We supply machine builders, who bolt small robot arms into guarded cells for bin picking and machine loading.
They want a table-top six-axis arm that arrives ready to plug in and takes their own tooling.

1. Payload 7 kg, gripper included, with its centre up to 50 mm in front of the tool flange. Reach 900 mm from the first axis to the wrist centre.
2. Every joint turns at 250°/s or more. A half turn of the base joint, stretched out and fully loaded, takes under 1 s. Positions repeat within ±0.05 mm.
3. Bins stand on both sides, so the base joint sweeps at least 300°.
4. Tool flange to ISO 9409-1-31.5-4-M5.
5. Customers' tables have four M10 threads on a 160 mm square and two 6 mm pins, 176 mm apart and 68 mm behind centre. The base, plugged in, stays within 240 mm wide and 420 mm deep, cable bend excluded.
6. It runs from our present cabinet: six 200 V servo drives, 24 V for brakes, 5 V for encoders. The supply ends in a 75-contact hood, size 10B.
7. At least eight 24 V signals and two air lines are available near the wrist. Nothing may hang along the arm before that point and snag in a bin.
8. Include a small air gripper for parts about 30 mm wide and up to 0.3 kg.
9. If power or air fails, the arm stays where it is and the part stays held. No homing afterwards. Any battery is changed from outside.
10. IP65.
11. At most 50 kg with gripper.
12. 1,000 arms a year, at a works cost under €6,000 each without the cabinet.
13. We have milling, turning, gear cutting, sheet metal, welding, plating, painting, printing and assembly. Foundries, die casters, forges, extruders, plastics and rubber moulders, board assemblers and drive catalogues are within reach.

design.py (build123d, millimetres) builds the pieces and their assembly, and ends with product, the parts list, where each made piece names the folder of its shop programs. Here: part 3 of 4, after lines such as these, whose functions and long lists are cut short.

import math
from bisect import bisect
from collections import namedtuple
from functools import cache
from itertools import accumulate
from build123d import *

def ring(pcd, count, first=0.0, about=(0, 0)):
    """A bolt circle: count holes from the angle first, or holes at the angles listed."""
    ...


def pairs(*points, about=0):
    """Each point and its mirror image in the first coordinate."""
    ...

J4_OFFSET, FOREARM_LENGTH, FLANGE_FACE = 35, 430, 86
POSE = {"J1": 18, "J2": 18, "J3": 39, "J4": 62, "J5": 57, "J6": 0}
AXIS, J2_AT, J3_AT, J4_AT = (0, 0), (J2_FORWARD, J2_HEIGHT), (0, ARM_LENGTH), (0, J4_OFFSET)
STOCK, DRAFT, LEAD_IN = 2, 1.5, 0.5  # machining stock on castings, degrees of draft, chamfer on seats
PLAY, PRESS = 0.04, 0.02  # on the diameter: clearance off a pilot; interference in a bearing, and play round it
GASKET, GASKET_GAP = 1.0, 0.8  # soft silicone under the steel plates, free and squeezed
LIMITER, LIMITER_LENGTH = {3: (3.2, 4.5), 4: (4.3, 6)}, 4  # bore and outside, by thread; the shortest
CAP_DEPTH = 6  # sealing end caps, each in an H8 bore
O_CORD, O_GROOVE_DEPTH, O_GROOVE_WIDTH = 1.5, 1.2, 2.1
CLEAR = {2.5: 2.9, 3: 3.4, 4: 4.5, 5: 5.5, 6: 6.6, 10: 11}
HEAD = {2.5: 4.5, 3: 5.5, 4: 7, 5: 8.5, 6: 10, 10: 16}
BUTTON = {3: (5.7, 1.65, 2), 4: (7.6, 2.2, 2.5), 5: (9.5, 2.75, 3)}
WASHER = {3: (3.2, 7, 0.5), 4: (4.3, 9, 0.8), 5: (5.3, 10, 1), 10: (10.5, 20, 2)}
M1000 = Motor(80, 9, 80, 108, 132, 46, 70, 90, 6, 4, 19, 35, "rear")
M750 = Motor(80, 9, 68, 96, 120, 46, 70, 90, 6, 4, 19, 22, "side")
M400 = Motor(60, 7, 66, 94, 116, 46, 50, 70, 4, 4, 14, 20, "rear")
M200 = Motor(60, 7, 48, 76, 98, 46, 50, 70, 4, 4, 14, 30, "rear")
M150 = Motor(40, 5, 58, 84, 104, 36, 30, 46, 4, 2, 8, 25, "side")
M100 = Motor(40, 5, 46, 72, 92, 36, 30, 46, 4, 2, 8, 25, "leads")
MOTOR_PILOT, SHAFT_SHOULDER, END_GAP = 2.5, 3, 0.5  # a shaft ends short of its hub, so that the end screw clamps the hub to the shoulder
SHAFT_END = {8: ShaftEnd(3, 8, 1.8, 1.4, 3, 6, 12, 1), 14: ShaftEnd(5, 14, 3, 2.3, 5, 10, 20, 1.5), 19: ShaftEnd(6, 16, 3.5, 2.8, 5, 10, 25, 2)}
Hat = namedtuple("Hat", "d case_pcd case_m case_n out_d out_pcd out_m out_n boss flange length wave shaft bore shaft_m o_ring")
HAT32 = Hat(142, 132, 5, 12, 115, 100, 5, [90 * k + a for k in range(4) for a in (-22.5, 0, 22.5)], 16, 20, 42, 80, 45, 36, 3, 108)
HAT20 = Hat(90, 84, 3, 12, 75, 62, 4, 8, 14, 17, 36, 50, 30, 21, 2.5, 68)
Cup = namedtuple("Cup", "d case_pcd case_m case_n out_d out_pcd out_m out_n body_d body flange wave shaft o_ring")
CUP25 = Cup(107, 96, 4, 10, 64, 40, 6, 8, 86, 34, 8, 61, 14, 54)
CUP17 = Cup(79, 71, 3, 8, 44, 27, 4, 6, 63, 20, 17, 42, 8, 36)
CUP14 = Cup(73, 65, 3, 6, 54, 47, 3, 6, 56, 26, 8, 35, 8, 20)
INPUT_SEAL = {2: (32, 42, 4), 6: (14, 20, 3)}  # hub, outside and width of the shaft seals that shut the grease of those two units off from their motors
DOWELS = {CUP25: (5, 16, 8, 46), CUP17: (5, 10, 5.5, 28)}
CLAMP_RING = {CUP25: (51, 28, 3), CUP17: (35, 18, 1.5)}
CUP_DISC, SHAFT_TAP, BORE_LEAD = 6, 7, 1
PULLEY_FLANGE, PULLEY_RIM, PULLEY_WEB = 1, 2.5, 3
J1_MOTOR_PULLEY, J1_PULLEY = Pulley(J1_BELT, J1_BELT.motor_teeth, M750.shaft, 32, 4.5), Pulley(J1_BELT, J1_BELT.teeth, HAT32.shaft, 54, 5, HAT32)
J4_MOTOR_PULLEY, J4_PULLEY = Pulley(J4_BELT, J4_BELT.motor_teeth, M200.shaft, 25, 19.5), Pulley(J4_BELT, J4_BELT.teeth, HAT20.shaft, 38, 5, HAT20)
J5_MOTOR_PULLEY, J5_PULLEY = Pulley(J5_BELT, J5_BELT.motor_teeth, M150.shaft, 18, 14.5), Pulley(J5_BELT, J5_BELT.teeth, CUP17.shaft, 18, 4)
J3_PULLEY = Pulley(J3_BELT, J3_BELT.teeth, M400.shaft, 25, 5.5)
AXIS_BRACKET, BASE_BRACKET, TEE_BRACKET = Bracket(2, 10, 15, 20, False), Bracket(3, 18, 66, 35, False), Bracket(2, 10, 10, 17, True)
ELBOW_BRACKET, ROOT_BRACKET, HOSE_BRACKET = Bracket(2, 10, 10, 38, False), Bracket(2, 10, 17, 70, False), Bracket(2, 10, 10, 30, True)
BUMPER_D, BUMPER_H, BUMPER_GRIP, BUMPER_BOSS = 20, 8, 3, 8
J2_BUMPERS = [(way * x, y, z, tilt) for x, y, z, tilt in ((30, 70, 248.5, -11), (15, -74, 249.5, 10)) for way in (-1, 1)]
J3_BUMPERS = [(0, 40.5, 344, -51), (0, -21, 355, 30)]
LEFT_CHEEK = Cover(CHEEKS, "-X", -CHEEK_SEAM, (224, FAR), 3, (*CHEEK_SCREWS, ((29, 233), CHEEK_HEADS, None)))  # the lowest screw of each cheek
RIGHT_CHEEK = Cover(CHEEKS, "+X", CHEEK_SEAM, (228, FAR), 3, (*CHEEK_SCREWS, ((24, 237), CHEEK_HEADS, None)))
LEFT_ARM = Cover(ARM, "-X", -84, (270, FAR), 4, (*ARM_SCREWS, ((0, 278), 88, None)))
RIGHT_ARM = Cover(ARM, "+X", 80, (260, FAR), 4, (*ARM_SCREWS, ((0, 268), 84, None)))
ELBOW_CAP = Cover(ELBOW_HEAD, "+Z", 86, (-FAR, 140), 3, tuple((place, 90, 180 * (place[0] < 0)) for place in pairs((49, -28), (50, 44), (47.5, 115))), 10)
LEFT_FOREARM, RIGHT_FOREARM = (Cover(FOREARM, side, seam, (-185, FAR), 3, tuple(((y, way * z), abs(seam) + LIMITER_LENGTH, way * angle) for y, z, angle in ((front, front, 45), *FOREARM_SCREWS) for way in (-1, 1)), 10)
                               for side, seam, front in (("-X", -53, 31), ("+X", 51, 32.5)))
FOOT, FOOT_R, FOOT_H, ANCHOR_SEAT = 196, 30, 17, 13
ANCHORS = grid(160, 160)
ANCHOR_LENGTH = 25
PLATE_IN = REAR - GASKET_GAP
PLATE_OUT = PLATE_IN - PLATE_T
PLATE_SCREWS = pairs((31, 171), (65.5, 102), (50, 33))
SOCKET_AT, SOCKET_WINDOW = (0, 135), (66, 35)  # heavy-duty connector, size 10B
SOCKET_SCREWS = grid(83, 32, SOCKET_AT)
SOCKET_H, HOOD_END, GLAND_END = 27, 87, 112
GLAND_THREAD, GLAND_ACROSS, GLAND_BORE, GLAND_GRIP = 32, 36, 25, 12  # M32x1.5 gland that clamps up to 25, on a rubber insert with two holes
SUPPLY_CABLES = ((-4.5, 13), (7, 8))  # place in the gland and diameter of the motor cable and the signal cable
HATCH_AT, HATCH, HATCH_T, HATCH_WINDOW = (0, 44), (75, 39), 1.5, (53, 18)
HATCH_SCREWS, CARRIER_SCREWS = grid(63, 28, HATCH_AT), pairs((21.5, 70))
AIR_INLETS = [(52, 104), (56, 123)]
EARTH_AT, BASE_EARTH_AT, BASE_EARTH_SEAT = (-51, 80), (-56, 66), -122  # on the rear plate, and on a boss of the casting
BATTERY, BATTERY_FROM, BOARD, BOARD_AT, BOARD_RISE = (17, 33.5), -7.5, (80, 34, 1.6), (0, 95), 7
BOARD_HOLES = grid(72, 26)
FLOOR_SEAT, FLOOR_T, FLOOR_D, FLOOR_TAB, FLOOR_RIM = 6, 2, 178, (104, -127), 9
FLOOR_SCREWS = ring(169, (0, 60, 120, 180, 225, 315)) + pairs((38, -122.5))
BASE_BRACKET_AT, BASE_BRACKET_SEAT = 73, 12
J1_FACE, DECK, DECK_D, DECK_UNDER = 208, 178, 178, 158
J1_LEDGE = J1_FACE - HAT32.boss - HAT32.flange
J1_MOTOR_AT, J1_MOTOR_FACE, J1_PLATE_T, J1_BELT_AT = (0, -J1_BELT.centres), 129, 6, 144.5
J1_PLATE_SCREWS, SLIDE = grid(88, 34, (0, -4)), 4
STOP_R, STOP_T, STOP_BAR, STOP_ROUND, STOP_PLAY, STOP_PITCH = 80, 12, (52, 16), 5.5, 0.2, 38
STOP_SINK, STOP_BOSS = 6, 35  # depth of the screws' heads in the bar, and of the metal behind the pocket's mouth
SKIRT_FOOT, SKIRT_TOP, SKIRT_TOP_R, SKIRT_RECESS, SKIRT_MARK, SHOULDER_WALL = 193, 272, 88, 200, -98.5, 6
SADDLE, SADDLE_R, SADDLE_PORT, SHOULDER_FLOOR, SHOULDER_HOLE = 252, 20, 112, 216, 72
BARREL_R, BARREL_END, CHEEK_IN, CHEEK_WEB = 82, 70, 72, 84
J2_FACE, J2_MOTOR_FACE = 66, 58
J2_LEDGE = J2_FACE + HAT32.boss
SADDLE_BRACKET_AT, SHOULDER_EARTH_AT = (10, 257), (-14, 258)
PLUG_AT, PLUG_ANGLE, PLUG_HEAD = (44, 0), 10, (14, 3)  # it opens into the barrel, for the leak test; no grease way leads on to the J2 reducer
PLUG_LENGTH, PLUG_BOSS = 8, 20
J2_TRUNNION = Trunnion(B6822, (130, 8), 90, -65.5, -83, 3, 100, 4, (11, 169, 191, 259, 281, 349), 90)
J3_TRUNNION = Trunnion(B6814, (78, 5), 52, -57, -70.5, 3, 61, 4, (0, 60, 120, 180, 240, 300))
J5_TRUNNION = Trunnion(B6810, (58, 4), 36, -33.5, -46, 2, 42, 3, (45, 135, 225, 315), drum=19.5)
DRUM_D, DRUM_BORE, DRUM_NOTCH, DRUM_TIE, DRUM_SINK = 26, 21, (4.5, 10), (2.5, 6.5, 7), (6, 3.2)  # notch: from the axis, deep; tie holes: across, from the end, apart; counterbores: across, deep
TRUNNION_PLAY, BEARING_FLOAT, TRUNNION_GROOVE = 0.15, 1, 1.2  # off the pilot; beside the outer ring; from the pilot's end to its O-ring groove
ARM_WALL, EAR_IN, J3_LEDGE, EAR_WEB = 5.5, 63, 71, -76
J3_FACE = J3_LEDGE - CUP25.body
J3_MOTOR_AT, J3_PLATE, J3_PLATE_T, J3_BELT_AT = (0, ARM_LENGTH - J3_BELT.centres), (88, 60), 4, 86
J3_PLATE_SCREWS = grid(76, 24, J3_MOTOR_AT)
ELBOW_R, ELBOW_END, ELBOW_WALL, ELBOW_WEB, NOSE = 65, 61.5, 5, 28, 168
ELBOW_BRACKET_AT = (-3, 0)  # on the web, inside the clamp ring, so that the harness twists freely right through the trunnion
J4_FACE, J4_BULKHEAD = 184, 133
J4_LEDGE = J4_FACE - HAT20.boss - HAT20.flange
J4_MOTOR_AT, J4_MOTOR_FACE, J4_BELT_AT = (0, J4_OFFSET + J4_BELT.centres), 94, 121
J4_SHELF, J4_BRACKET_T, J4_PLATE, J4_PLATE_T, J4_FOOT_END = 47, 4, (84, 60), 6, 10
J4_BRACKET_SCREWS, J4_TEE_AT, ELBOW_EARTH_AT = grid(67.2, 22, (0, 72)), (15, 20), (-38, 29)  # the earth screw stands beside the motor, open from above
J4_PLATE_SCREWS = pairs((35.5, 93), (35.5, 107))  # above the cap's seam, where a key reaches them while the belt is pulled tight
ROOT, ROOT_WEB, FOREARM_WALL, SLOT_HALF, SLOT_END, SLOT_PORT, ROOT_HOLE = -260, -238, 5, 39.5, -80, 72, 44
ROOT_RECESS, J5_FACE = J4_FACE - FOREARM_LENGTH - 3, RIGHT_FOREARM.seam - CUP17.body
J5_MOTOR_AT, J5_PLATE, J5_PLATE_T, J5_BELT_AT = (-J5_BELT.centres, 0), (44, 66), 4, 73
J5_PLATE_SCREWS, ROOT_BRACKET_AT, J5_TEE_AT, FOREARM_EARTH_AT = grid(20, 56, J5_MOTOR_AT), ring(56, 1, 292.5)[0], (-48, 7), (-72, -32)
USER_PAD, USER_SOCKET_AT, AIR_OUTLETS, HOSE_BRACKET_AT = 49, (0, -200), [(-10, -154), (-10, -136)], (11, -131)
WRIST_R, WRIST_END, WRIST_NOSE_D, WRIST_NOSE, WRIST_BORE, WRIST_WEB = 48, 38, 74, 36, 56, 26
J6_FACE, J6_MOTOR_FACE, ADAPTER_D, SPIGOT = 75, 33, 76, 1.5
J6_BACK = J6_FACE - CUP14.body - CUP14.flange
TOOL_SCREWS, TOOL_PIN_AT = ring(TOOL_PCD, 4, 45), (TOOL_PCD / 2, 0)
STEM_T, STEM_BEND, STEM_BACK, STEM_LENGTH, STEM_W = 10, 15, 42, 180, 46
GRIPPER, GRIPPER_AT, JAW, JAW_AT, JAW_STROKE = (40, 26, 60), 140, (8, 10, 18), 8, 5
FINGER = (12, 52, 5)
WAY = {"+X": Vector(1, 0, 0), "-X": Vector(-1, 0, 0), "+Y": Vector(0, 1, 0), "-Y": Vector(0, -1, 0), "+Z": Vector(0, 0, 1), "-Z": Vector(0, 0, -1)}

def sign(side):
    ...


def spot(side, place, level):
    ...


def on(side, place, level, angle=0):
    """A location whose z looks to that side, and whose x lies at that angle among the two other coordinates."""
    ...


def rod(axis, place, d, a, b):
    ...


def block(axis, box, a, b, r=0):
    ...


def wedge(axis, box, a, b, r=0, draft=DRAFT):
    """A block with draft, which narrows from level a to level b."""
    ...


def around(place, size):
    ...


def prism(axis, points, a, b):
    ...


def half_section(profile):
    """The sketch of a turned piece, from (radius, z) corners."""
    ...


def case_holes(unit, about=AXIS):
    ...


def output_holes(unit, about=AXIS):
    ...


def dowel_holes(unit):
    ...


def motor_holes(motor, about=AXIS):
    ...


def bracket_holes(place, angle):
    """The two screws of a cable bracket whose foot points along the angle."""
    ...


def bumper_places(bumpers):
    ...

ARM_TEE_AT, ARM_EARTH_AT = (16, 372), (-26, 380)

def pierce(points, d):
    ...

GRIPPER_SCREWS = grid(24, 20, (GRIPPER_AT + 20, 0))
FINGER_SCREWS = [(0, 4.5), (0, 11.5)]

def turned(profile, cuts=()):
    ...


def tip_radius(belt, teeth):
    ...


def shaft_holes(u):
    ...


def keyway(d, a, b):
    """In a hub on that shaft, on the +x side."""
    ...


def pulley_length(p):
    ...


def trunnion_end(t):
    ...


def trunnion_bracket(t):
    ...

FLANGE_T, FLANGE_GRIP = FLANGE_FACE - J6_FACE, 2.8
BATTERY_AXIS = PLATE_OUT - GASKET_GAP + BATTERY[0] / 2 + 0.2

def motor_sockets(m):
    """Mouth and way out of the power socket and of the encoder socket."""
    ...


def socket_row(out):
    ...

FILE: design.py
def key_place(d, reach):
    """The floor of a shaft's keyseat, on the +x side."""
    end = SHAFT_END[d]
    return on("+X", (0, reach - 1.5 - end.length / 2), d / 2 - end.seat, 90)


def end_depth(d):
    return SHAFT_END[d].screw + 1


def shaft_end(d, shoulder, reach):
    """Gives the shaft that is being built its shoulder, keyseat and tapped end."""
    end = SHAFT_END[d]
    add(rod("Z", AXIS, d + 5, shoulder - 1.2, shoulder))
    add([key_place(d, reach) * hardware("Key", end.key, end.key, end.length), rod("Z", AXIS, end.m, reach - end_depth(d), reach)], mode=Mode.SUBTRACT)


def rotor(m):
    with BuildPart() as part:
        add([rod("Z", AXIS, m.shaft - PRESS, m.reach, -m.brake - 8), rod("Z", AXIS, m.square / 2, -m.flange - 3.05, 4.05 - m.stator),
             rod("Z", AXIS, 0.6 * m.square, 6 - m.brake, 3 - m.brake), rod("Z", AXIS, m.cap - 12, -m.brake - 7, -m.brake - 8)])
        shaft_end(m.shaft, SHAFT_SHOULDER, m.reach)
    return part.part


# ---- Bought strain wave units, greased for life: output face on z = 0, the rest toward +z
def output_face(u):
    inner, r = (u.o_ring + O_CORD - O_GROOVE_WIDTH) / 2, (u.out_d - PLAY) / 2
    return [(inner, 0), (inner, O_GROOVE_DEPTH), (inner + O_GROOVE_WIDTH, O_GROOVE_DEPTH), (inner + O_GROOVE_WIDTH, 0), (r - LEAD_IN, 0), (r, LEAD_IN)]


def race(u):
    """Radius and level of the output bearing, and the level at which its lip seal begins."""
    return (u.out_d / 2 - 1.5, u.boss + u.flange / 2, u.boss) if isinstance(u, Hat) else (u.body_d / 2 - 7, CUP_DISC + 6.5, CUP_DISC + 0.5)


def vee(u, play=0.0):
    r, z, _ = race(u)
    return [(r + play, z - 2), (r + play - 2, z), (r + play, z + 2)]


def output_depth(u):
    return CUP_DISC if u is CUP14 else 2.5 * u.out_m


def with_holes(profile, points, d, a, b):
    with BuildPart() as part:
        revolve(half_section(profile), Axis.Z)
        add([rod("Z", p, d, a, b) for p in points], mode=Mode.SUBTRACT)
    return part.part


def hat_spline(u, seal=None):
    r, wave, top = race(u)[0], u.wave / 2, u.boss + u.flange
    mouth = [(u.bore / 2, seal[2]), (seal[1] / 2, seal[2]), (seal[1] / 2, 0)] if seal else [(u.bore / 2, BORE_LEAD), (u.bore / 2 + BORE_LEAD, 0)]
    profile = [*mouth, *output_face(u), ((u.out_d - PLAY) / 2, u.boss - 0.5), (r, u.boss - 0.5), *vee(u), (r, top - 4), (wave + 3, top - 4), (wave + 3, u.boss), (wave + 1.1, u.boss), (wave + 1.1, 5), (u.bore / 2, 5)]
    return with_holes(profile, output_holes(u), u.out_m, 0, output_depth(u))


def hat_flexspline(u, port=None):
    r, wave, top, outside, hole = race(u)[0], u.wave / 2, u.boss + u.flange, (u.d - PLAY) / 2, (port or u.shaft + PLAY) / 2
    profile = [(r + 3, u.boss), (outside - 0.3, u.boss), (outside, u.boss + 0.3), (outside, top), (r, top), (r, u.length), (hole, u.length), (hole, top - 2), (wave, top - 2), (wave, 6), (wave + 1, 6), (wave + 1, top - 3),
               (r + PRESS, top - 3), *vee(u, PRESS)[::-1], (r + PRESS, u.boss + 3), (r + 3, u.boss + 3)]
    return with_holes(profile, case_holes(u), CLEAR[u.case_m], 0, top)


def cup_hub(u):
    return max(0.6 * u.body, 15.5)


def cup_flexspline(u, port=0):
    r, wave, hub, lip = race(u)[0], u.wave / 2, cup_hub(u), u.body + u.flange - 3.5
    profile = [(port / 2, 0), *output_face(u), ((u.out_d - PLAY) / 2, CUP_DISC), (r, CUP_DISC), *vee(u), (r, hub), (wave + 1, hub), (wave + 1, lip), (wave, lip), (wave, hub), (port / 2, hub)]
    with BuildPart() as part:
        add(with_holes(profile, output_holes(u), u.out_m, 0, output_depth(u)))
        if u in DOWELS:
            add([rod("Z", p, DOWELS[u][0], 0, DOWELS[u][2]) for p in dowel_holes(u)], mode=Mode.SUBTRACT)
    return part.part


def cup_spline(u, seal=None):
    (r, _, front), wave, hub, top, pilot, outside, hole = race(u), u.wave / 2, cup_hub(u) + 0.5, u.body + u.flange, (u.body_d - PLAY) / 2, (u.d - PLAY) / 2, (seal[1] if seal else u.shaft + PLAY) / 2
    profile = [(r + 3, front), (pilot - LEAD_IN, front), (pilot, front + LEAD_IN), (pilot, u.body), (outside, u.body), (outside, top - LEAD_IN), (outside - LEAD_IN, top), (hole, top), (hole, top - 3), (wave + 1.1, top - 3),
               (wave + 1.1, hub), (r + PRESS, hub), *vee(u, PRESS)[::-1], (r + PRESS, front + 3), (r + 3, front + 3)]
    with BuildPart() as part:
        add(with_holes(profile, case_holes(u), CLEAR[u.case_m], u.body, top))
        if not seal:
            add([rod("Z", p, HEAD[u.case_m] + 0.7, top - u.case_m, top) for p in case_holes(u)], mode=Mode.SUBTRACT)
    return part.part


def wave_cam(u):
    top = u.boss - 1 if isinstance(u, Hat) else u.body + u.flange - 4
    return rod("Z", AXIS, u.wave - PLAY, top - (8 if isinstance(u, Hat) else 6.5), top)


def hollow_generator(u, reach):
    """Its hollow shaft is tapped in the end for the pulley."""
    with BuildPart() as part:
        add([wave_cam(u), rod("Z", AXIS, u.shaft + 6, 5.05, u.boss + u.flange - 2.05), rod("Z", AXIS, u.shaft - PRESS, u.boss, reach)])
        add([rod("Z", AXIS, u.bore, 0, reach), *(rod("Z", p, u.shaft_m, reach - SHAFT_TAP, reach) for p in shaft_holes(u))], mode=Mode.SUBTRACT)
    return part.part


def shaft_generator(u, shoulder, reach):
    with BuildPart() as part:
        add([wave_cam(u), rod("Z", AXIS, u.shaft + 6, cup_hub(u) + 0.05, u.body + u.flange - 3.05), rod("Z", AXIS, u.shaft - PRESS, u.body, reach)])
        shaft_end(u.shaft, shoulder, reach)
    return part.part


def bored_generator(u, motor, seal, face, way):
    """Its hub is keyed on the shaft of a motor whose face lies at that level and looks that way."""
    a, b = face + way * SHAFT_SHOULDER, face + way * (motor.reach + END_GAP)
    with BuildPart() as part:
        add([wave_cam(u), rod("Z", AXIS, seal[0], a, b)])
        add([rod("Z", AXIS, motor.shaft, a, b), keyway(motor.shaft, a, b)], mode=Mode.SUBTRACT)
    return part.part


def lip_seal(u):
    r, _, z = race(u)
    return turned([(r + 3, z), (r + 3, z + 3), (r + 2.2, z + 3), (r + 2.2, z + 1), (r + 1.3, z + 1), (r + 0.6, z + 2.6), (r, z + 2.3), (r + 0.6, z)])


def input_seal(seal):  # without its steel case and garter spring
    """Its back lies on z = 0, and its lip points to the grease."""
    hub, outside, width = seal[0] / 2 - 0.3, seal[1] / 2 + 0.15, seal[2]
    return turned([(hub + 0.6, 0), (outside, 0), (outside, width), (outside - 0.8, width), (outside - 0.8, 1), (hub + 1.3, 1), (hub + 0.7, width - 0.3), (hub, width - 0.7)])


def o_ring(bore):
    with BuildPart() as part:
        Torus((bore + O_CORD) / 2, O_CORD / 2)
    return part.part


# ---- Other bought parts
def bearing_ring(b, outer):
    r, edge, side = (b.bore + b.d) / 4 + outer * PRESS, b.d / 2 if outer else b.bore / 2, -0.5 if outer else 0.5
    return turned([(edge + side, 0), (r, 0), (r, b.width / 4), (r + b.width / 4, b.width / 2), (r, 3 * b.width / 4), (r, b.width), (edge + side, b.width), (edge, b.width - 0.5), (edge, 0.5)])


def shaft_seal(t):  # without its steel case and garter spring
    """Its open side, on z = 0, looks out of the joint."""
    shaft, outside, width = (t.bearing.bore - TRUNNION_PLAY) / 2, t.seal[0] / 2 + 0.1, t.seal[1]
    return turned([(outside - 1.2, 0), (outside - 0.4, 0), (outside, 0.6), (outside, width), (shaft + 1, width), (shaft - 0.2, 1.2), (shaft + 0.4, 0.4), (shaft + 1.2, 0.4), (shaft + 1.9, width - 1.2), (outside - 1.2, width - 1.2)])


def belt_loop(b):  # its teeth aren't drawn
    """From the driven pulley at the origin toward +x."""
    big, small = tip_radius(b, b.teeth), tip_radius(b, b.motor_teeth)
    leaves = math.degrees(math.acos((big - small) / b.centres))
    with BuildPart() as part:
        with BuildSketch():
            for more, mode in ((b.back, Mode.ADD), (PLAY / 2, Mode.SUBTRACT)):
                driven_arc, motor_arc = ring(2 * (big + more), (leaves, 180, -leaves)), ring(2 * (small + more), (-leaves, 0, leaves), 0, (b.centres, 0))
                with BuildLine():
                    for arc, other in ((driven_arc, motor_arc), (motor_arc, driven_arc)):
                        ThreePointArc(*arc)
                        Line(arc[-1], other[0])
                make_face(mode=mode)
        extrude(amount=b.width / 2, both=True)
    return part.part


def hexagon(across, a, b):
    return prism("Z", ring(across / math.cos(math.pi / 6), 6), a, b)


def hardware(kind, m, *sizes):
    length = sizes[-1] if sizes else 0
    with BuildPart() as part:
        if kind in ("Washer", "Sealing washer", "End washer"):
            bore, outside, thickness = (WASHER[m][0], *sizes) if sizes else WASHER[m]
            add(rod("Z", AXIS, outside, 0, thickness) - rod("Z", AXIS, bore, 0, thickness))
        elif kind == "Limiter":  # without its knurl
            add(rod("Z", AXIS, LIMITER[m][1], 0, -length) - rod("Z", AXIS, LIMITER[m][0], 0, -length))
        elif kind == "Dowel":
            add(dowel(m, length))
        elif kind == "Key":
            with BuildSketch():
                SlotOverall(length, m)
            extrude(amount=sizes[0])
        elif kind == "Tapping screw":
            add([rod("Z", AXIS, m, 0, -length), rod("Z", AXIS, 5.7, 0, 2.5)])
            fillet(part.edges().sort_by(Axis.Z)[-1], 1.2)
            add([block("Z", around(AXIS, size), 1, 3) for size in ((3, 0.7), (0.7, 3))], mode=Mode.SUBTRACT)
        elif kind == "Button screw":
            head, height, key = BUTTON[m]
            revolve(half_section([(0, -length), (m / 2, -length), (m / 2, 0), (head / 2, 0), (head / 2, 0.18 * height), (0.41 * head, 0.64 * height), (0.22 * head, height), (0, height)]), Axis.Z)
            add(hexagon(key, 0.36 * height, height), mode=Mode.SUBTRACT)
        else:
            r = HEAD[m] / 2
            revolve(half_section([(0, -length), (0.4 * m, -length), (m / 2, 0.1 * m - length), (m / 2, 0), (r, 0), (r, 0.9 * m), (r - 0.1 * m, m), (0, m)]), Axis.Z)
            add(hexagon({2.5: 2, 3: 2.5, 4: 3, 5: 4, 6: 5, 10: 8}[m], 0.45 * m, m), mode=Mode.SUBTRACT)
    return part.part


def dowel(d, length):
    return turned([(0, 0), (d / 2 - LEAD_IN, 0), (d / 2, LEAD_IN), (d / 2, length - LEAD_IN), (d / 2 - LEAD_IN, length), (0, length)])

def sealing_cap(d):
    return turned([(0, 0), (d / 2 + 0.45, 0), (d / 2 + 0.45, 1 - CAP_DEPTH), (d / 2 - 0.6, -CAP_DEPTH), (d / 2 - 2.5, -CAP_DEPTH), (d / 2 - 2.5, -2), (0, -2)])


def bumper():  # without the steel washer moulded into it
    r, well = BUMPER_D / 2, BUTTON[4][0] / 2 + 0.3
    return turned([(CLEAR[4] / 2, 0), (r, 0), (r - 0.5, BUMPER_H - 1), (r - 1.5, BUMPER_H), (well, BUMPER_H), (well, BUMPER_GRIP), (CLEAR[4] / 2, BUMPER_GRIP)])


def screw_plug():  # without its sealing washer
    with BuildPart() as part:
        add([rod("Z", AXIS, 10, 0, -PLUG_LENGTH), rod("Z", AXIS, PLUG_HEAD[0], 0, PLUG_HEAD[1])])
        add(hexagon(5, -2, PLUG_HEAD[1]), mode=Mode.SUBTRACT)
    return part.part


UNION_OUT, UNION_IN, USER_SOCKET_IN = 9, 13, 9


def air_union():  # without its collets and the seal under its hexagon
    with BuildPart() as part:
        add([rod("Z", AXIS, 10, 0, -UNION_IN), hexagon(12, 0, 4), rod("Z", AXIS, 9, 4, UNION_OUT)])
        add(rod("Z", AXIS, 3, -UNION_IN, UNION_OUT), mode=Mode.SUBTRACT)
    return part.part


def user_socket():
    with BuildPart() as part:
        add([rod("Z", AXIS, 16, 0, -USER_SOCKET_IN), hexagon(19, 0, 4), rod("Z", AXIS, 14.5, 4, 13)])
        add([rod("Z", AXIS, 12, 5, 13) - rod("Z", AXIS, 8, 5, 13), *(rod("Z", p, 0.8, 8, 13) for p in ring(5.8, 9) + ring(2.2, 3))], mode=Mode.SUBTRACT)
    return part.part


def connector_housing():  # without its two gaskets and the pins for the levers
    with BuildPart() as part:
        add([block("Z", around(AXIS, (93, 43)), 0, 4, 4), block("Z", around(AXIS, (73, 43)), 4, SOCKET_H, 4)])
        add([block("Z", around(AXIS, SOCKET_WINDOW), 0, SOCKET_H, 2), *(rod("Z", (x, z - SOCKET_AT[1]), CLEAR[4], 0, 4) for x, z in SOCKET_SCREWS)], mode=Mode.SUBTRACT)
    return part.part


def connector_insert():
    with BuildPart() as part:
        add(block("Z", around(AXIS, SOCKET_WINDOW), 8, SOCKET_H, 2))
        with Locations((0, 0, SOCKET_H)), GridLocations(4.2, 5.5, 15, 5):
            Box(2, 2, 12, mode=Mode.SUBTRACT)
    return part.part


def connector_hood():
    with BuildPart() as part:
        add([block("Z", around(AXIS, (73, 43)), SOCKET_H, SOCKET_H + 6, 4), wedge("Z", around(AXIS, (71, 42)), SOCKET_H + 6, HOOD_END, 4.5)])
        add([wedge("Z", around(AXIS, (66, 37)), SOCKET_H, HOOD_END - 4, 3), rod("Z", AXIS, GLAND_THREAD, HOOD_END - 5, HOOD_END)], mode=Mode.SUBTRACT)
    return part.part


def connector_lever():
    """One of the two stirrups that lock the hood."""
    with BuildPart() as part:
        add(prism("Y", [(10, 10), (20, 8), (44, 16), (46, 32), (36, 32), (30, 25), (20, 34), (10, 32)], -24, 24))
        add(block("Z", (0, -24, 46, 24), 0, 40, 7), mode=Mode.INTERSECT)
        add(block("Z", (0, -21.5, 42, 21.5), 0, 40, 4), mode=Mode.SUBTRACT)
    return part.part


def cable_gland():  # body and cap nut as one
    thread, bore, nut, seat = GLAND_THREAD / 2, GLAND_BORE / 2, GLAND_ACROSS / 2 - 1, GLAND_END - 1.5
    with BuildPart() as part:
        revolve(half_section([(0, HOOD_END - 6), (thread, HOOD_END - 6), (thread, HOOD_END + 9), (nut, HOOD_END + 9), (nut, GLAND_END - 3), (nut - 2, GLAND_END), (0, GLAND_END)]), Axis.Z)
        add([hexagon(GLAND_ACROSS, HOOD_END, HOOD_END + 4), hexagon(GLAND_ACROSS, HOOD_END + 9, HOOD_END + 18)])
        add([rod("Z", AXIS, 2 * bore, HOOD_END - 6, GLAND_END), rod("Z", AXIS, 2 * bore + 3, seat - GLAND_GRIP, seat)], mode=Mode.SUBTRACT)
    return part.part


def gland_insert():
    seat = GLAND_END - 1.5
    with BuildPart() as part:
        with BuildSketch(Plane.XY.offset(seat)):
            Circle(GLAND_BORE / 2 + 1.5)
            for x, d in SUPPLY_CABLES:
                pierce([(x, 0)], d)
        extrude(amount=-GLAND_GRIP)
    return part.part


def battery():
    return dowel(*BATTERY)


def gripper_body():  # piston, spring and levers aren't drawn
    """Its side on x = 0; the jaws run along y in two T-slots of its end."""
    width, thick, length = GRIPPER
    with BuildPart() as part:
        add(block("Z", (0, -width / 2, thick, width / 2), 0, length, 2))
        for way in (-1, 1):
            a, b = sorted((way * (JAW_AT - JAW[0] / 2), way * (JAW_AT + JAW[0] / 2 + JAW_STROKE)))
            add([block("Z", (thick / 2 - half - PRESS, a, thick / 2 + half + PRESS, b), length - 12 - PRESS, length - top + PRESS) for half, top in ((JAW[1] / 2, 0), (8, 5))], mode=Mode.SUBTRACT)
        add([rod("X", (y, z - GRIPPER_AT), 4, 0, 10) for z, y in GRIPPER_SCREWS], mode=Mode.SUBTRACT)
        add([rod("Z", (thick / 2, y), 9, 0, -10) - rod("Z", (thick / 2, y), 3, 0, -10) for y in (-8, 8)])  # push-in ports for air and vent
    return part.part


def gripper_jaw():
    with BuildPart() as part:
        add([block("Z", around(AXIS, (16, JAW[0])), -12, -5), block("Z", around(AXIS, (JAW[1], JAW[0])), -5, JAW[2])])
        add([rod("Y", (0, z + 2), 3, -JAW[0], JAW[0]) for _, z in FINGER_SCREWS], mode=Mode.SUBTRACT)
    return part.part


BASE = Pos(0, 0, ANCHOR_LENGTH - ANCHOR_SEAT - WASHER[10][2])  # the table top, which isn't drawn; z = 0 is where the anchor screws end in it
SHOULDER = BASE * Rot(0, 0, POSE["J1"])
UPPER = SHOULDER * Pos(0, *J2_AT) * Rot(-POSE["J2"], 0, 0)
ELBOW = UPPER * Pos(0, *J3_AT) * Rot(-POSE["J3"], 0, 0)
FORE = ELBOW * Pos(0, FOREARM_LENGTH, J4_OFFSET) * Rot(0, POSE["J4"], 0)
WRIST = FORE * Rot(-POSE["J5"], 0, 0)
FLANGE = WRIST * Rot(0, POSE["J6"], 0)
TOOL = FLANGE * on("+Y", AXIS, FLANGE_FACE)
JAWS = [TOOL * Pos(STEM_T - STEM_BACK + GRIPPER[1] / 2, 0, GRIPPER_AT + GRIPPER[2]) * Rot(0, 0, turn) * Pos(0, JAW_AT, 0) for turn in (0, 180)]
FRAME = {"base": BASE, "shoulder": SHOULDER, "upper arm": UPPER, "elbow": ELBOW, "forearm": FORE, "wrist": WRIST, "flange": FLANGE, "jaw 1": JAWS[0], "jaw 2": JAWS[1]}

MOTOR = {1: BASE * on("+Z", J1_MOTOR_AT, J1_MOTOR_FACE), 2: UPPER * on("+X", AXIS, J2_MOTOR_FACE), 3: UPPER * on("+X", J3_MOTOR_AT, J3_LEDGE),
         4: ELBOW * on("+Y", J4_MOTOR_AT, J4_MOTOR_FACE), 5: FORE * on("+X", J5_MOTOR_AT, RIGHT_FOREARM.seam), 6: WRIST * on("+Y", AXIS, J6_MOTOR_FACE)}
MOTOR_TYPE = {1: M750, 2: M1000, 3: M400, 4: M200, 5: M150, 6: M100}
UNIT = {1: HAT32, 2: HAT32, 3: CUP25, 4: HAT20, 5: CUP17, 6: CUP14}
CASE = {1: BASE * on("-Z", AXIS, J1_FACE), 2: SHOULDER * on("+X", J2_AT, J2_FACE), 3: UPPER * on("+X", J3_AT, J3_FACE),
        4: ELBOW * on("-Y", J4_AT, J4_FACE), 5: FORE * on("+X", AXIS, J5_FACE), 6: WRIST * on("-Y", AXIS, J6_FACE)}
OUTPUT = {1: SHOULDER * on("-Z", AXIS, J1_FACE), 2: UPPER * on("+X", AXIS, J2_FACE), 3: ELBOW * on("+X", AXIS, J3_FACE),
          4: FORE * on("-Y", AXIS, J4_FACE - FOREARM_LENGTH), 5: WRIST * on("+X", AXIS, J5_FACE), 6: FLANGE * on("-Y", AXIS, J6_FACE)}
# For each belt: the motor's pulley and the reducer's, and how far the belt's middle lies from the motor's face and from the reducer's output face
BELT_DRIVE = {1: (J1_MOTOR_PULLEY, J1_PULLEY, J1_BELT_AT - J1_MOTOR_FACE, J1_FACE - J1_BELT_AT), 3: (J3_PULLEY, J3_PULLEY, J3_BELT_AT - J3_LEDGE, J3_BELT_AT - J3_FACE),
              4: (J4_MOTOR_PULLEY, J4_PULLEY, J4_BELT_AT - J4_MOTOR_FACE, J4_FACE - J4_BELT_AT), 5: (J5_MOTOR_PULLEY, J5_PULLEY, J5_BELT_AT - RIGHT_FOREARM.seam, J5_BELT_AT - J5_FACE)}
CONNECTOR, PANEL = BASE * on("-Y", SOCKET_AT, PLATE_OUT), BASE * on("+Y", AXIS, PLATE_IN, 180)
FAR_SIDE = {2: ("upper arm", J2_TRUNNION), 3: ("elbow", J3_TRUNNION), 5: ("wrist", J5_TRUNNION)}
BUMPERS = [(link, FRAME[link] * place) for link, bumpers in (("shoulder", J2_BUMPERS), ("upper arm", J3_BUMPERS)) for place in bumper_places(bumpers)]


def belt_line(p):
    return p.hub + PULLEY_FLANGE + p.belt.face / 2


def driver(j):
    return MOTOR[j] * Pos(0, 0, BELT_DRIVE[j][2] - belt_line(BELT_DRIVE[j][0]))


def driven(j):
    """Turned over, so that the two pulleys' flanges lie on opposite sides of the belt."""
    return CASE[j] * Pos(0, 0, BELT_DRIVE[j][3]) * Rot(180 * isinstance(UNIT[j], Cup), 0, 0) * Pos(0, 0, -belt_line(BELT_DRIVE[j][1]))


def input_shoulder(j):
    return BELT_DRIVE[j][3] - BELT_DRIVE[j][1].belt.face / 2


def input_reach(j):
    p = BELT_DRIVE[j][1]
    return input_shoulder(j) + (p.belt.face - PULLEY_WEB if p.hollow else pulley_length(p) - END_GAP)


def trunnion_ring(t):
    """The place of a trunnion's O-ring."""
    return on("-X", AXIS, t.seat - TRUNNION_GROOVE - O_GROOVE_WIDTH / 2)


# ---- Cable brackets: link, side of the screws, place, level of the seat, way the foot points, sizes; the tongue stands out from the seat, or reaches back past it
Mount = namedtuple("Mount", "link side at seat angle size out")
MOUNTS = {"base": Mount("base", "-Z", (0, BASE_BRACKET_AT), BASE_BRACKET_SEAT, 90, BASE_BRACKET, False),
          "saddle": Mount("shoulder", "-X", SADDLE_BRACKET_AT, -CHEEK_WEB, 90, AXIS_BRACKET, False),
          "barrel": Mount("upper arm", "-X", trunnion_bracket(J2_TRUNNION), trunnion_end(J2_TRUNNION), J2_TRUNNION.bracket, AXIS_BRACKET, False),
          "elbow": Mount("elbow", "-X", ELBOW_BRACKET_AT, ELBOW_WEB, 180, ELBOW_BRACKET, True),
          "root": Mount("forearm", "+Y", ROOT_BRACKET_AT, ROOT_WEB, 292.5, ROOT_BRACKET, True),
          "hose": Mount("forearm", "+Z", HOSE_BRACKET_AT, USER_PAD, 90, HOSE_BRACKET, True),
          "ear": Mount("upper arm", "-X", ARM_TEE_AT, EAR_WEB, 0, TEE_BRACKET, True),
          "nose": Mount("elbow", "-Z", J4_TEE_AT, J4_SHELF, 0, TEE_BRACKET, True),
          "fork": Mount("forearm", "-X", J5_TEE_AT, LEFT_FOREARM.seam, 270, TEE_BRACKET, True)}


def mounted(name):
    m = MOUNTS[name]
    return FRAME[m.link] * on(m.side, m.at, m.seat, m.angle) * (Location() if m.out else Pos(0, 0, m.size.t) * Rot(180, 0, 0))


# ---- Screws, washers and keys, in the sets in which they are driven
# Screws in metal get thread locker, which also seals tapped through holes; cover screws have a nylon patch, earth screws a toothed washer. The reducers' case flanges
Fixing = namedtuple("Fixing", "set body piece size place")
FIXINGS = []
STANDARD = {"Screw": "ISO4762 M", "Button screw": "ISO7380 M", "Tapping screw": "TAPPING ", "Washer": "ISO7089 M", "Sealing washer": "NYLON M", "End washer": "large steel washer M", "Key": "parallel key DIN 6885 A ",
            "Limiter": "knurled stainless compression limiter M", "Dowel": "ISO2338 "}


def size_text(size):
    return "x".join(f"{v:g}" for v in size[1:])


def fix(name, link, size, places):
    FIXINGS.extend(Fixing(name, link, f"{size[0]} {STANDARD[size[0]].rpartition(' ')[2]}{size_text(size)}", size, place) for place in places)


def screws(name, link, m, length, side, points, level, kind="Screw", washer=False):
    if washer:
        fix(name + " washers", link, ("Washer", m), [FRAME[link] * on(side, p, level) for p in points])
        level += sign(side) * WASHER[m][2]
    fix(name, link, (kind, m, length), [FRAME[link] * on(side, p, level) for p in points])


screws("anchors", "base", 10, ANCHOR_LENGTH, "+Z", ANCHORS, ANCHOR_SEAT, washer=True)
screws("J1 motor", "base", 6, 16, "-Z", motor_holes(M750, J1_MOTOR_AT), J1_MOTOR_FACE - M750.flange)
screws("J1 plate", "base", 5, 16, "-Z", J1_PLATE_SCREWS, J1_MOTOR_FACE, washer=True)
screws("J1 case", "base", 5, 30, "+Z", case_holes(HAT32), J1_LEDGE + HAT32.flange)
screws("deck stop", "base", 6, 20, "+Z", pairs((STOP_PITCH / 2, STOP_R)), DECK - STOP_SINK)
screws("floor", "base", 4, 8, "-Z", FLOOR_SCREWS, FLOOR_SEAT - GASKET_GAP - FLOOR_T, "Button screw")
screws("rear plate limiters", "base", 4, LIMITER_LENGTH, "-Y", PLATE_SCREWS, PLATE_IN, "Limiter")
screws("rear plate", "base", 4, 16, "-Y", PLATE_SCREWS, PLATE_OUT)
screws("connector", "base", 4, 8, "-Y", SOCKET_SCREWS, PLATE_OUT - 4)
screws("earth", "base", 4, 5, "+Y", [EARTH_AT], PLATE_IN, washer=True)
screws("hatch", "base", 3, 6, "-Y", HATCH_SCREWS, PLATE_OUT - GASKET_GAP - HATCH_T)
fix("carrier washers", "base", ("Sealing washer", 3), [BASE * on("-Y", p, PLATE_OUT) for p in CARRIER_SCREWS])
screws("carrier", "base", 3, 12, "-Y", CARRIER_SCREWS, PLATE_OUT - WASHER[3][2], "Tapping screw")
screws("board", "base", 3, 8, "+Y", [(x, z + BOARD_AT[1]) for x, z in BOARD_HOLES], PLATE_IN + BOARD_RISE + BOARD[2], "Tapping screw")
screws("shoulder stop", "shoulder", 6, 20, "-Z", pairs((STOP_PITCH / 2, -STOP_R)), SKIRT_RECESS + STOP_SINK)
screws("J1 output", "shoulder", 5, 16, "+Z", output_holes(HAT32), SHOULDER_FLOOR)
screws("J2 case", "shoulder", 5, 30, "+X", case_holes(HAT32, J2_AT), J2_LEDGE + HAT32.flange)
screws("J2 output", "upper arm", 5, 16, "-X", output_holes(HAT32), J2_MOTOR_FACE)
screws("J2 motor", "upper arm", 6, 16, "-X", motor_holes(M1000), J2_MOTOR_FACE - M1000.flange)
screws("J3 case", "upper arm", 4, 12, "+X", case_holes(CUP25, J3_AT), J3_LEDGE + CUP25.flange - CUP25.case_m)
screws("J3 motor", "upper arm", 4, 12, "-X", motor_holes(M400, J3_MOTOR_AT), J3_LEDGE - M400.flange)
screws("J3 plate", "upper arm", 4, 12, "+X", J3_PLATE_SCREWS, J3_LEDGE + J3_PLATE_T, washer=True)
screws("J3 output", "elbow", 6, 25, "-X", output_holes(CUP25), ELBOW_WEB - CLAMP_RING[CUP25][2])
screws("J4 case", "elbow", 3, 25, "+Y", case_holes(HAT20, J4_AT), J4_LEDGE + HAT20.flange)
screws("J4 motor", "elbow", 4, 12, "-Y", motor_holes(M200, J4_MOTOR_AT), J4_MOTOR_FACE - M200.flange)
screws("J4 bracket", "elbow", 4, 12, "+Z", J4_BRACKET_SCREWS, J4_SHELF + J4_BRACKET_T)
screws("J4 plate", "elbow", 4, 12, "-Y", J4_PLATE_SCREWS, J4_MOTOR_FACE, washer=True)
screws("J4 output", "forearm", 4, 16, "+Y", output_holes(HAT20), ROOT_WEB)
screws("J5 case", "forearm", 3, 20, "+X", case_holes(CUP17), RIGHT_FOREARM.seam + CUP17.flange - CUP17.case_m)
screws("J5 motor", "forearm", 4, 10, "-X", motor_holes(M150, J5_MOTOR_AT), RIGHT_FOREARM.seam - M150.flange)
screws("J5 plate", "forearm", 3, 10, "+X", J5_PLATE_SCREWS, RIGHT_FOREARM.seam + J5_PLATE_T, washer=True)
screws("J5 output", "wrist", 4, 12, "-X", output_holes(CUP17), WRIST_WEB - CLAMP_RING[CUP17][2])
screws("J6 motor", "wrist", 4, 12, "-Y", [(x, -z) for x, z in motor_holes(M100)], J6_MOTOR_FACE - M100.flange)
screws("J6 case", "wrist", 3, 20, "+Y", case_holes(CUP14), J6_BACK + CUP14.flange)
screws("J6 output", "flange", 3, 8, "+Y", output_holes(CUP14), J6_FACE + FLANGE_GRIP)
screws("stem", "flange", 5, 16, "+Y", TOOL_SCREWS, FLANGE_FACE + STEM_T)
screws("gripper", "flange", 4, 16, "-X", [(FLANGE_FACE + y, z) for y, z in GRIPPER_SCREWS], -STEM_BACK)
for jaw in ("jaw 1", "jaw 2"):
    screws(jaw, jaw, 3, 10, "+Y", [(x, z + 2) for x, z in FINGER_SCREWS], JAW[0] / 2 + FINGER[2])
for (j, (link, t)), length in zip(FAR_SIDE.items(), (45, 35, 25)):
    screws(f"J{j} trunnion", link, t.m, length, "-X", ring(t.pcd, t.angles), trunnion_end(t) + (DRUM_SINK[1] if t.drum else 0))
KEYED = {**{f"J{j} rotor": (MOTOR[j], m.shaft, m.reach) for j, m in MOTOR_TYPE.items()}, **{f"J{j} input": (CASE[j], UNIT[j].shaft, input_reach(j)) for j in (3, 5)}}
for shaft, (frame, size, reach) in KEYED.items():
    end = SHAFT_END[size]
    fix(shaft + " key", shaft, ("Key", end.key, end.key, end.length), [frame * key_place(size, reach)])
    fix(shaft + " washer", shaft, ("End washer", end.m, end.washer_d, end.washer_t), [frame * Pos(0, 0, reach + END_GAP)])
    fix(shaft, shaft, ("Button screw", end.m, end.screw), [frame * Pos(0, 0, reach + END_GAP + end.washer_t)])
for j, link in ((3, "elbow"), (5, "wrist")):
    size, length, depth, _ = DOWELS[UNIT[j]]
    fix(f"J{j} dowels", link, ("Dowel", size, length), [OUTPUT[j] * on("-Z", p, depth) for p in dowel_holes(UNIT[j])])
for j in (1, 4):
    fix(f"J{j} input", f"J{j} input", ("Screw", UNIT[j].shaft_m, 8), [CASE[j] * Pos(*p, input_reach(j) + PULLEY_WEB) for p in shaft_holes(UNIT[j])])
for k, (link, place) in enumerate(BUMPERS, 1):
    fix(f"bumper {k}", link, ("Button screw", 4, 10), [place * Pos(0, 0, BUMPER_GRIP)])
# Each link's earth screw: side, place, level, and the way its wires leave
EARTHS = {"base": ("-Y", BASE_EARTH_AT, BASE_EARTH_SEAT, "+Z"), "shoulder": ("-X", SHOULDER_EARTH_AT, -CHEEK_WEB, "-Z"), "upper arm": ("-X", ARM_EARTH_AT, EAR_WEB, "-Z"),
          "elbow": ("+Z", ELBOW_EARTH_AT, J4_SHELF, "-Y"), "forearm": ("-X", FOREARM_EARTH_AT, LEFT_FOREARM.seam, "-Y")}
for link, (side, place, level, _) in EARTHS.items():
    screws(link + " earth", link, 4, 6, side, [place], level, washer=True)
for name, mount in MOUNTS.items():
    screws(name + " bracket", mount.link, 3, 2 * mount.size.t + 2, mount.side, bracket_holes(mount.at, mount.angle), mount.seat + sign(mount.side) * mount.size.t)
COVERS = {"Left cheek cover": ("shoulder", LEFT_CHEEK, "Left cheek gasket"), "Right cheek cover": ("shoulder", RIGHT_CHEEK, "Right cheek gasket"), "Left arm cover": ("upper arm", LEFT_ARM, "Left arm gasket"),
          "Right arm cover": ("upper arm", RIGHT_ARM, "Right arm gasket"), "Elbow cap": ("elbow", ELBOW_CAP, "Elbow gasket"),
          "Left forearm cover": ("forearm", LEFT_FOREARM, "Left forearm gasket"), "Right forearm cover": ("forearm", RIGHT_FOREARM, "Right forearm gasket")}
for name, (link, cover, _) in COVERS.items():
    for place, head, _ in cover.screws:
        grip, level = head - abs(cover.seam), sign(cover.side) * head
        screws(name + " limiters", link, cover.m, grip, cover.side, [place], level, "Limiter")
        screws(name, link, cover.m, min(n for n in (10, 12, 16, 20, 25) if n >= grip + 1.5 * cover.m), cover.side, [place], level)


def copies(piece):
    mine = [f for f in FIXINGS if f.piece == piece]
    shape = hardware(*mine[0].size)
    return [f.place * shape for f in mine]


def fixing_names(**which):
    (field, value), = which.items()
    return [f"{f.piece}-{sum(g.piece == f.piece for g in FIXINGS[:k + 1])}" for k, f in enumerate(FIXINGS) if getattr(f, field) == value]


def point(frame, *xyz):
    return [round(v, 3) for v in (frame * Pos(*xyz)).position]


def heading(frame, way):
    return [round(v, 6) for v in (frame * Pos(WAY[way] if isinstance(way, str) else Vector(way).normalized())).position - frame.position]


# ---- Steps of assembly
def copy_names(*names):
    return [n if n[0] == "@" or n[-2] == "-" else n + "-1" for n in names]


def put(names, frame=None, side=None, travel=60):
    step = {"put": copy_names(*([names] if isinstance(names, str) else names))}
    return step if frame is None else {**step, "from": heading(frame, side), "travel": travel}


def drive(*sets, travel=None):
    """Each set of fixings goes in along its own axis."""
    firsts = [next(f for f in FIXINGS if f.set == name) for name in sets]
    return [{"put": fixing_names(set=f.set), "from": heading(f.place, "+Z"), "travel": travel or f.size[-1] + 3} for f in firsts]


MOTOR_NAME = {1: "750 W {}-1", 2: "1 kW {}-1", 3: "400 W {}-1", 4: "200 W {}-1", 5: "150 W {}-1", 6: "Wrist motor {}-1"}


def motor_parts(j, parts=("stator", "brake", "encoder", "rotor")):
    return [MOTOR_NAME[j].format(part) for part in parts]


def motor_case(j):
    return motor_parts(j)[:3]


def unit_parts(j):
    return copy_names(*(f"J{j} {part}" for part in ("flexspline", "circular spline", "wave generator", "lip seal", *["input seal"] * (j in INPUT_SEAL))))


def bearing_parts(j):
    return copy_names(f"J{j} bearing outer ring", f"J{j} bearing inner ring")


# ---- Wiring
# Rails, all from the controller's cabinet through the main connector: six three-phase drive outputs at 200 V (4.2 A for J1, 5.2 A for J2, 2.6 A for J3, 1.6 A for J4, 1.4 A for J5, 1 A for J6,
# three times that for seconds), six switched 24 V brake outputs (0.3 to 0.4 A each), 5 V 0.6 A for the encoders, and earth. In the base, a 3.6 V cell backs the encoders up.
# Each motor's phases, earth and brake share its power plug. Each encoder has a screened data pair and three supply wires to the encoder board; the screens (FG) pass through every plug and are earthed at the rear plate.
# From the connector's leading earth contact, a 1.3 mm2 wire runs from earth screw to earth screw, from the base as far as the forearm (0.035 ohm), in rings with barrels for two wires; the wrist is earthed from there through its motor.
# Breaker, fuses (1 A for each brake and each user wire) and the stop button, which cuts drives and brakes, are at the cabinet; the 5 V has its 1 A fuse on the board.
# Nine user wires (24 V, 0.5 A) and two air tubes end on the forearm. A 3/2 valve outside feeds the first tube, which opens the gripper; the second vents its spring side at the rear plate.
# Between the ties the fine-stranded wires lie loose and greased, so that each twists by itself. Under each tie they wear a wrap of silicone sheet against the bracket, which isn't drawn
BOARD_PLUGS = {"J1": (-12, 8), "J2": (2, -7), "J3": (26, -7), "J4": (-24.5, -7)}
LINK_NETS = ["+5V_IN", "GND", *(f"SD{j}{pole}" for j in MOTOR for pole in "PN"), "FG"]
ENCODER_NETS = {j: ("+5V", "GND", f"SD{j}P", f"SD{j}N", "VBAT", "FG") for j in MOTOR}
ENCODER_SUPPLY = ("+5V", "GND", "VBAT")
# The wrist's leads cross J5 in a coil round the trunnion's drum, which winds and unwinds like a clock spring: degrees of wrap at J5 = 0; level and radius of its first point and of its tie
COIL_WRAP, COIL_FIRST, COIL_LAST = 440, (-59.5, 18.5), (trunnion_end(J5_TRUNNION) - J5_TRUNNION.drum + DRUM_TIE[1], DRUM_D / 2 + 2.6)

PHASES = (("U", "red"), ("V", "white"), ("W", "black"))
MOTOR_AMPS = {1: 4.2, 2: 5.2, 3: 2.6, 4: 1.6, 5: 1.4, 6: 1}
ENCODER_COLOURS = ("red", "black", "blue", "violet", "orange", "grey")  # the last is the screen's drain wire, in a sleeve
EARTH_WIRE = "{} PTFE flex 600 V green-yellow"


def lead_end(frame, at, out, **words):
    return {**words, "at": point(frame, *at), "out": heading(frame, out)}


def hold(frame, at, along, bracket=None):
    return {**({"tie": bracket} if bracket else {}), "at": point(frame, *at), "along": heading(frame, along)}


def led(frame, *points):
    return [point(frame, *p) for p in points]


def motor_plugs(j):
    part = motor_parts(j)[2 if MOTOR_TYPE[j].sockets == "rear" else 1]
    plugs = ({"by": "Micro-Fit 2x3", "amps": 5.5 if j < 3 else 4.5}, {"by": "JST GH 6"})  # a six-way header's rating with AWG20 and with AWG24
    return {f"{name}{j}": lead_end(MOTOR[j], mouth, out, on=part, row=heading(MOTOR[j], socket_row(out)), **plug) for (mouth, out), name, plug in zip(motor_sockets(MOTOR_TYPE[j]), "me", plugs)}


def power_wires(j, source, first, earth=None):
    size = "AWG20" if j < 3 else "AWG24"
    cores = [*((f"{phase}{j}", f"{size} PTFE flex 600 V {colour}", MOTOR_AMPS[j]) for phase, colour in PHASES), ("PE", EARTH_WIRE.format("AWG20" if j == 6 else size), 0),
             (f"BK{j}", "AWG26 PTFE flex yellow", 0.4), ("BK0V", "AWG26 PTFE flex blue", 0.4)]
    return [[net, earth if earth and net == "PE" else f"{source}.{first + k}", f"m{j}.{k + 1}", wire, amps] for k, (net, wire, amps) in enumerate(cores)]


def user_wires(source, first, target):
    return [[f"USER{k + 1}", f"{source}.{first + k}", f"{target}.{k + 1}", "AWG26 PTFE flex grey", 0.5] for k in range(9)]


def earth_ring(link):
    side, place, level, out = EARTHS[link]
    screw, = fixing_names(set=link + " earth")
    return lead_end(FRAME[link], spot(side, place, level), out, on=screw, after=screw, by="ring M4", row=heading(FRAME[link], side))


def encoder_cores(j, first, pin=1):
    return [[net, str(first + k), str(pin + k), colour, 0.1] for k, (net, colour) in enumerate(zip(ENCODER_NETS[j], ENCODER_COLOURS))]


def encoder_pair(j, source, first, target, pin=1):
    """Only the data pair is screened and jacketed, which keeps it thin enough to bear 1000 degrees of twist a metre."""
    return {"kind": "2x0.08 screened PTFE twisted pair torsion cable", "d": 1.8, "from": source, "to": target, "cores": [core for core in encoder_cores(j, first, pin) if core[0] not in ENCODER_SUPPLY]}


def encoder_supply(j, source, first, target, pin=1):
    return [[net, f"{source}.{a}", f"{target}.{b}", f"AWG28 PTFE flex {colour}", amps] for net, a, b, colour, amps in encoder_cores(j, first, pin) if net in ENCODER_SUPPLY]


def wrist_coil(count=8):
    """Points on the J5 coil, from where the lead meets it to the tie on the wrist."""
    (x0, r0), (x1, r1) = COIL_FIRST, COIL_LAST
    steps = [k / count for k in range(count)]
    return led(FORE, *((x0 + (x1 - x0) * s, *ring(2 * (r0 + (r1 - r0) * s ** 3), 1, COIL_WRAP - (COIL_WRAP + POSE["J5"]) * s)[0]) for s in steps))


def wrist_plugs(names, way, mates, **more):
    """The inline pairs under the left forearm cover, where the wrist's leads meet the arm's harness."""
    return {name: lead_end(FORE, (-61, -130, z), way, body="forearm", by=by, row=heading(FORE, "+Z"), mates=mate, **more) for name, mate, z, by in zip(names, mates, (-9, 8), ("Micro-Fit 2x3", "DF11 2x3"))}


def user_plug(way, mate):
    """The inline pair behind the forearm's left opening, where the user socket's leads meet the arm's harness."""
    return lead_end(FORE, (-36, -172, 24), way, body="forearm", by="DF11 2x5", row=heading(FORE, "+Z"), mates=mate)


def cell_plug(way, mate):
    """The inline pair behind the hatch; its lead has the slack to come out with the cell."""
    return lead_end(BASE, (BATTERY_FROM - 13, BATTERY_AXIS, HATCH_AT[1]), way, body="base", by="PicoBlade 2", row=[0, 0, 1], mates=mate)


def cell_wires(a, b):
    return [[net, f"{a}.{k}", f"{b}.{k}", f"AWG28 {colour}", 0.01] for k, (net, colour) in enumerate((("CELL", "red"), ("GND", "black")), 1)]


ARM_ENCODERS, WRIST_ENCODER = [(j, "enc", 6 * j - 11, f"e{j}") for j in range(2, 7)], (6, "signal", 1, "m6", 7)
EARTH_CHAIN = ["ctl.PE", *(f"pe{k}.1" for k in range(len(EARTHS)))]
# It is drawn in from the base once the links are together. Its plugs, 13 over the corners at most, pass the 16.1 throat of the J4 sleeve one behind the other, and each tie, plug and earth screw lies behind a cover's opening.
# To change the J4 belt or reducer, the forearm's branch is unplugged and drawn back into the elbow.
ARM_HARNESS = {
    "name": "Arm", "after": "@tool flange",
    "ends": {"ctl": lead_end(CONNECTOR, (0, 0, 8), "-Z", on="Connector housing-1", drawn="Connector insert-1", by="heavy-duty 75", amps=10, fitted_in_place=True),
             "link": {"board": "Encoder board-1", "ref": "J1"}, "enc": {"board": "Encoder board-1", "ref": "J2", "fitted_in_place": True}, "enc1": {"board": "Encoder board-1", "ref": "J4"},
             "earth": lead_end(BASE, (EARTH_AT[0], PLATE_IN, EARTH_AT[1]), "+Z", on=fixing_names(set="earth")[0], by="ring M4", row=[0, 1, 0]),
             **{f"pe{k}": earth_ring(link) for k, link in enumerate(EARTHS)},
             **{f"in{k}": lead_end(BASE, (x, PLATE_OUT + UNION_IN, z), "+Y", on=f"Air union-{k}", by="fitting") for k, (x, z) in enumerate(AIR_INLETS, 1)},
             **{f"out{k}": lead_end(FORE, (*p, USER_PAD - UNION_IN), "-Z", on=f"Air union-{k + 2}", by="fitting") for k, p in enumerate(AIR_OUTLETS, 1)},
             "user": user_plug("+Y", "User lead.plug"),
             **{name: plug for j in range(1, 6) for name, plug in motor_plugs(j).items()}, **wrist_plugs(("m6", "e6"), "-Y", ("Wrist.power", "Wrist.signal"))},

    "holds": {"rear": hold(BASE, (-52, -95, 96), (-0.2, 1, -0.4)), "air": hold(BASE, (55, -58, 70), (0, 1, -1)), "side": hold(BASE, (-55, -52, 62), (0, 1, -1.2)), "base": hold(BASE, (0, -1, 37), "+Z", "Base bracket-1"),
              "saddle": hold(SHOULDER, (-73, 10, 233.5), "-X", "Axis bracket-1"), "barrel": hold(UPPER, (-91, 0, 28.5), "+X", "Axis bracket-2"),
              "neck": hold(UPPER, (-52, 10, 235), (-0.2, 0.1, 1)), "ear": hold(UPPER, (-89, 0.5, 365.5), "+Z", "Tee bracket-1"),
              "elbow": hold(ELBOW, (-3.5, -0.5, 0), "+X", "Elbow bracket-1"), "nose": hold(ELBOW, (0, 14, 34.5), "+Y", "Tee bracket-2"), "root": hold(FORE, (2.3, -175, -5.6), "+Y", "Root bracket-1")},
    "runs": [["ctl", 105, *led(BASE, (-15, -138, 128), (-40, -122, 110)), "rear"], ["link", 96, *led(BASE, (-3, -119, 103), (-35, -120, 102)), "rear"], ["earth", 65, *led(BASE, (-50, -140, 100)), "rear"],
             ["enc", 80, *led(BASE, (-18, -123, 89), (-40, -116, 96)), "rear"], ["enc1", 108, *led(BASE, (8, -122, 88), (-36, -119, 94)), "rear"],
             ["pe0", 45, "rear"], ["rear", 57, "side"], ["side", 126, *led(BASE, (-45, -22, 22), (-18, -5, 13)), "base"], ["side", 80, *led(BASE, (-42, -24, 52), (-20, -15, 53)), "m1"], ["side", 105, *led(BASE, (-45, -22, 56), (-10, -13, 62)), "e1"],
             ["in1", 100, "air"], ["in2", 110, "air"], ["air", 136, *led(BASE, (45, -20, 22), (18, -4, 13)), "base"],
             ["base", 270, *led(BASE, (0, 0, 130), (0, 0, 205)), *led(SHOULDER, (-25, 4, 236)), "saddle"],  # twists with J1, on 183 along the axis
             ["saddle", 205, *led(SHOULDER, (-108, 8, 250), (-124, 2, 295), (-128, 20, 345)), "barrel"],  # loop for J2
             ["saddle", 47, *led(SHOULDER, (-90, 3, 234), (-87, -11, 235)), "pe1"],
             {"via": ["barrel", 244, *led(UPPER, (-66, 0, 34), (-55, 0, 55), (-50, 0, 95)), "neck"], "cover": "braid"}, ["neck", 146, *led(UPPER, (-68, 24, 285), (-86, 12, 335)), "ear"],
             *(["barrel", 105, *led(UPPER, (-72, 2 * y, 26), (-82, 4 * y, 14), (-104, 3 * y, 3)), name] for name, y in (("m2", -8), ("e2", 8))),
             ["neck", 100, *led(UPPER, (-58, -8, 270), (-68, -8, 300)), "m3"], ["neck", 100, *led(UPPER, (-60, 6, 270), (-68, 6, 300)), "e3"], ["neck", 146, *led(UPPER, (-66, -2, 285), (-81, -24, 335)), "pe2"],
             ["ear", 180, *led(UPPER, (-100, 0, 395), (-109, 0, 420), (-92, 0, 440), (-55, 0, 440)), "elbow"],  # twists with J3, on 87 along the axis
             ["elbow", 118, *led(ELBOW, (11, -16, 3), (7, -31, 20), (0, -14, 34)), "nose"], *(["elbow", 150, *led(ELBOW, (11, -18, 4), (x, -36, 36), (x, -34, 72)), name] for name, x in (("m4", -8), ("e4", 8))),
             ["elbow", 125, *led(ELBOW, (11, -16, 5), (0, -26, 34), (-28, -10, 48)), "pe3"],
             ["nose", 243, *led(ELBOW, (0, 115, J4_OFFSET), (0, 180, J4_OFFSET)), "root"],  # twists with J4
             ["root", 80, *led(FORE, (-8, -153, 8), (-28, -147, 22)), "user"], ["root", 56, "out1"], ["root", 68, *led(FORE, (-4, -146, 12)), "out2"], ["root", 40, "m5"], ["root", 53, "e5"],
             *(["root", 100, *led(FORE, (-15, -154, -14), (-45, -164, z)), name] for name, z in (("m6", -12), ("e6", 0))),
             ["root", 118, *led(FORE, (-20, -145, -24), (-56, -105, -30)), "pe4"]],
    "wires": [*(wire for j in MOTOR for wire in power_wires(j, "ctl", 6 * j - 5, EARTH_CHAIN[-1] if j == 6 else None)), *user_wires("ctl", 52, "user"),
              *(wire for lead in ARM_ENCODERS for wire in encoder_supply(*lead)),
              *(["PE", a, b, EARTH_WIRE.format("AWG16")] for a, b in (("ctl.PE", "earth.1"), *zip(EARTH_CHAIN, EARTH_CHAIN[1:]))), ["FG>PE", "link.16", "earth.1", EARTH_WIRE.format("AWG24")]],
    "cables": [{"kind": "5x0.08 screened twisted pair cable", "d": 2.8, "from": "enc1", "to": "e1", "cores": encoder_cores(1, 1)}, *(encoder_pair(*lead) for lead in ARM_ENCODERS),
               {"kind": "14x0.14 screened twisted pair cable", "d": 4.2, "from": "ctl", "to": "link",
                "cores": [[net, str(37 + k), str(k + 1), ENCODER_COLOURS[-1 if net == "FG" else k if k < 2 else 2 + k % 2], 0.6 if k < 2 else 0.02] for k, net in enumerate(LINK_NETS)]},
               *({"kind": "PU hose 3x2", "d": 3, "from": f"in{k}", "to": f"out{k}"} for k in (1, 2))],
}
WRIST_HARNESS = {
    "name": "Wrist", "after": "@J6 motor",
    "ends": {**wrist_plugs(("power", "signal"), "+Y", ("Arm.m6", "Arm.e6")), "m6": lead_end(MOTOR[6], *motor_sockets(M100)[0], on=motor_parts(6)[1], by="lead", pitch=0.6)},
    "holds": {"fork": hold(FORE, (-64, -41.5, 19.7), "+Y", "Tee bracket-3"), "wrist": hold(WRIST, (*COIL_LAST, 0), "-Z", "J5 trunnion-1")},
    "runs": [["power", 88, "fork"], ["signal", 88, "fork"], {"via": ["fork", 204, *wrist_coil(), "wrist"], "cover": "braid"},
             ["wrist", 97, *led(WRIST, (-68, 4, -11.5), (-65, -7, -1), (-56, -3, 7), (-42, -4, 4), (-28, -12, 0)), "m6"]],
    "wires": [*power_wires(6, "power", 1), *encoder_supply(*WRIST_ENCODER)], "cables": [encoder_pair(*WRIST_ENCODER)],
}
USER_LEAD = {
    "name": "User lead", "after": "User socket-1",
    "ends": {"socket": lead_end(FORE, (*USER_SOCKET_AT, USER_PAD - USER_SOCKET_IN), "-Z", on="User socket-1", by="lead", pitch=1.2, row=heading(FORE, "+X")), "plug": user_plug("-Y", "Arm.user")},
    "runs": [["socket", 70, *led(FORE, (-8, -202, 22), (-30, -196, 22)), "plug"]], "wires": user_wires("socket", 1, "plug"),
}
BATTERY_LEAD = {
    "name": "Battery lead", "after": "Battery-1",
    "ends": {"cell": lead_end(BASE, (BATTERY_FROM, BATTERY_AXIS, HATCH_AT[1]), "-X", on="Battery-1", by="lead", pitch=1.25, row=[0, 0, 1]), "plug": cell_plug("+X", "Backup.socket")},
    "runs": [["cell", 12, "plug"]], "wires": cell_wires("cell", "plug"),
}
BACKUP = {
    "name": "Backup", "after": "Encoder board-1",
    "ends": {"socket": cell_plug("-X", "Battery lead.plug"), "board": {"board": "Encoder board-1", "ref": "J3"}},
    "runs": [["socket", 100, *led(BASE, (-36, -149, 44), (-46, -138, 54), (-36, -124, 76)), "board"]], "wires": cell_wires("socket", "board"),
}
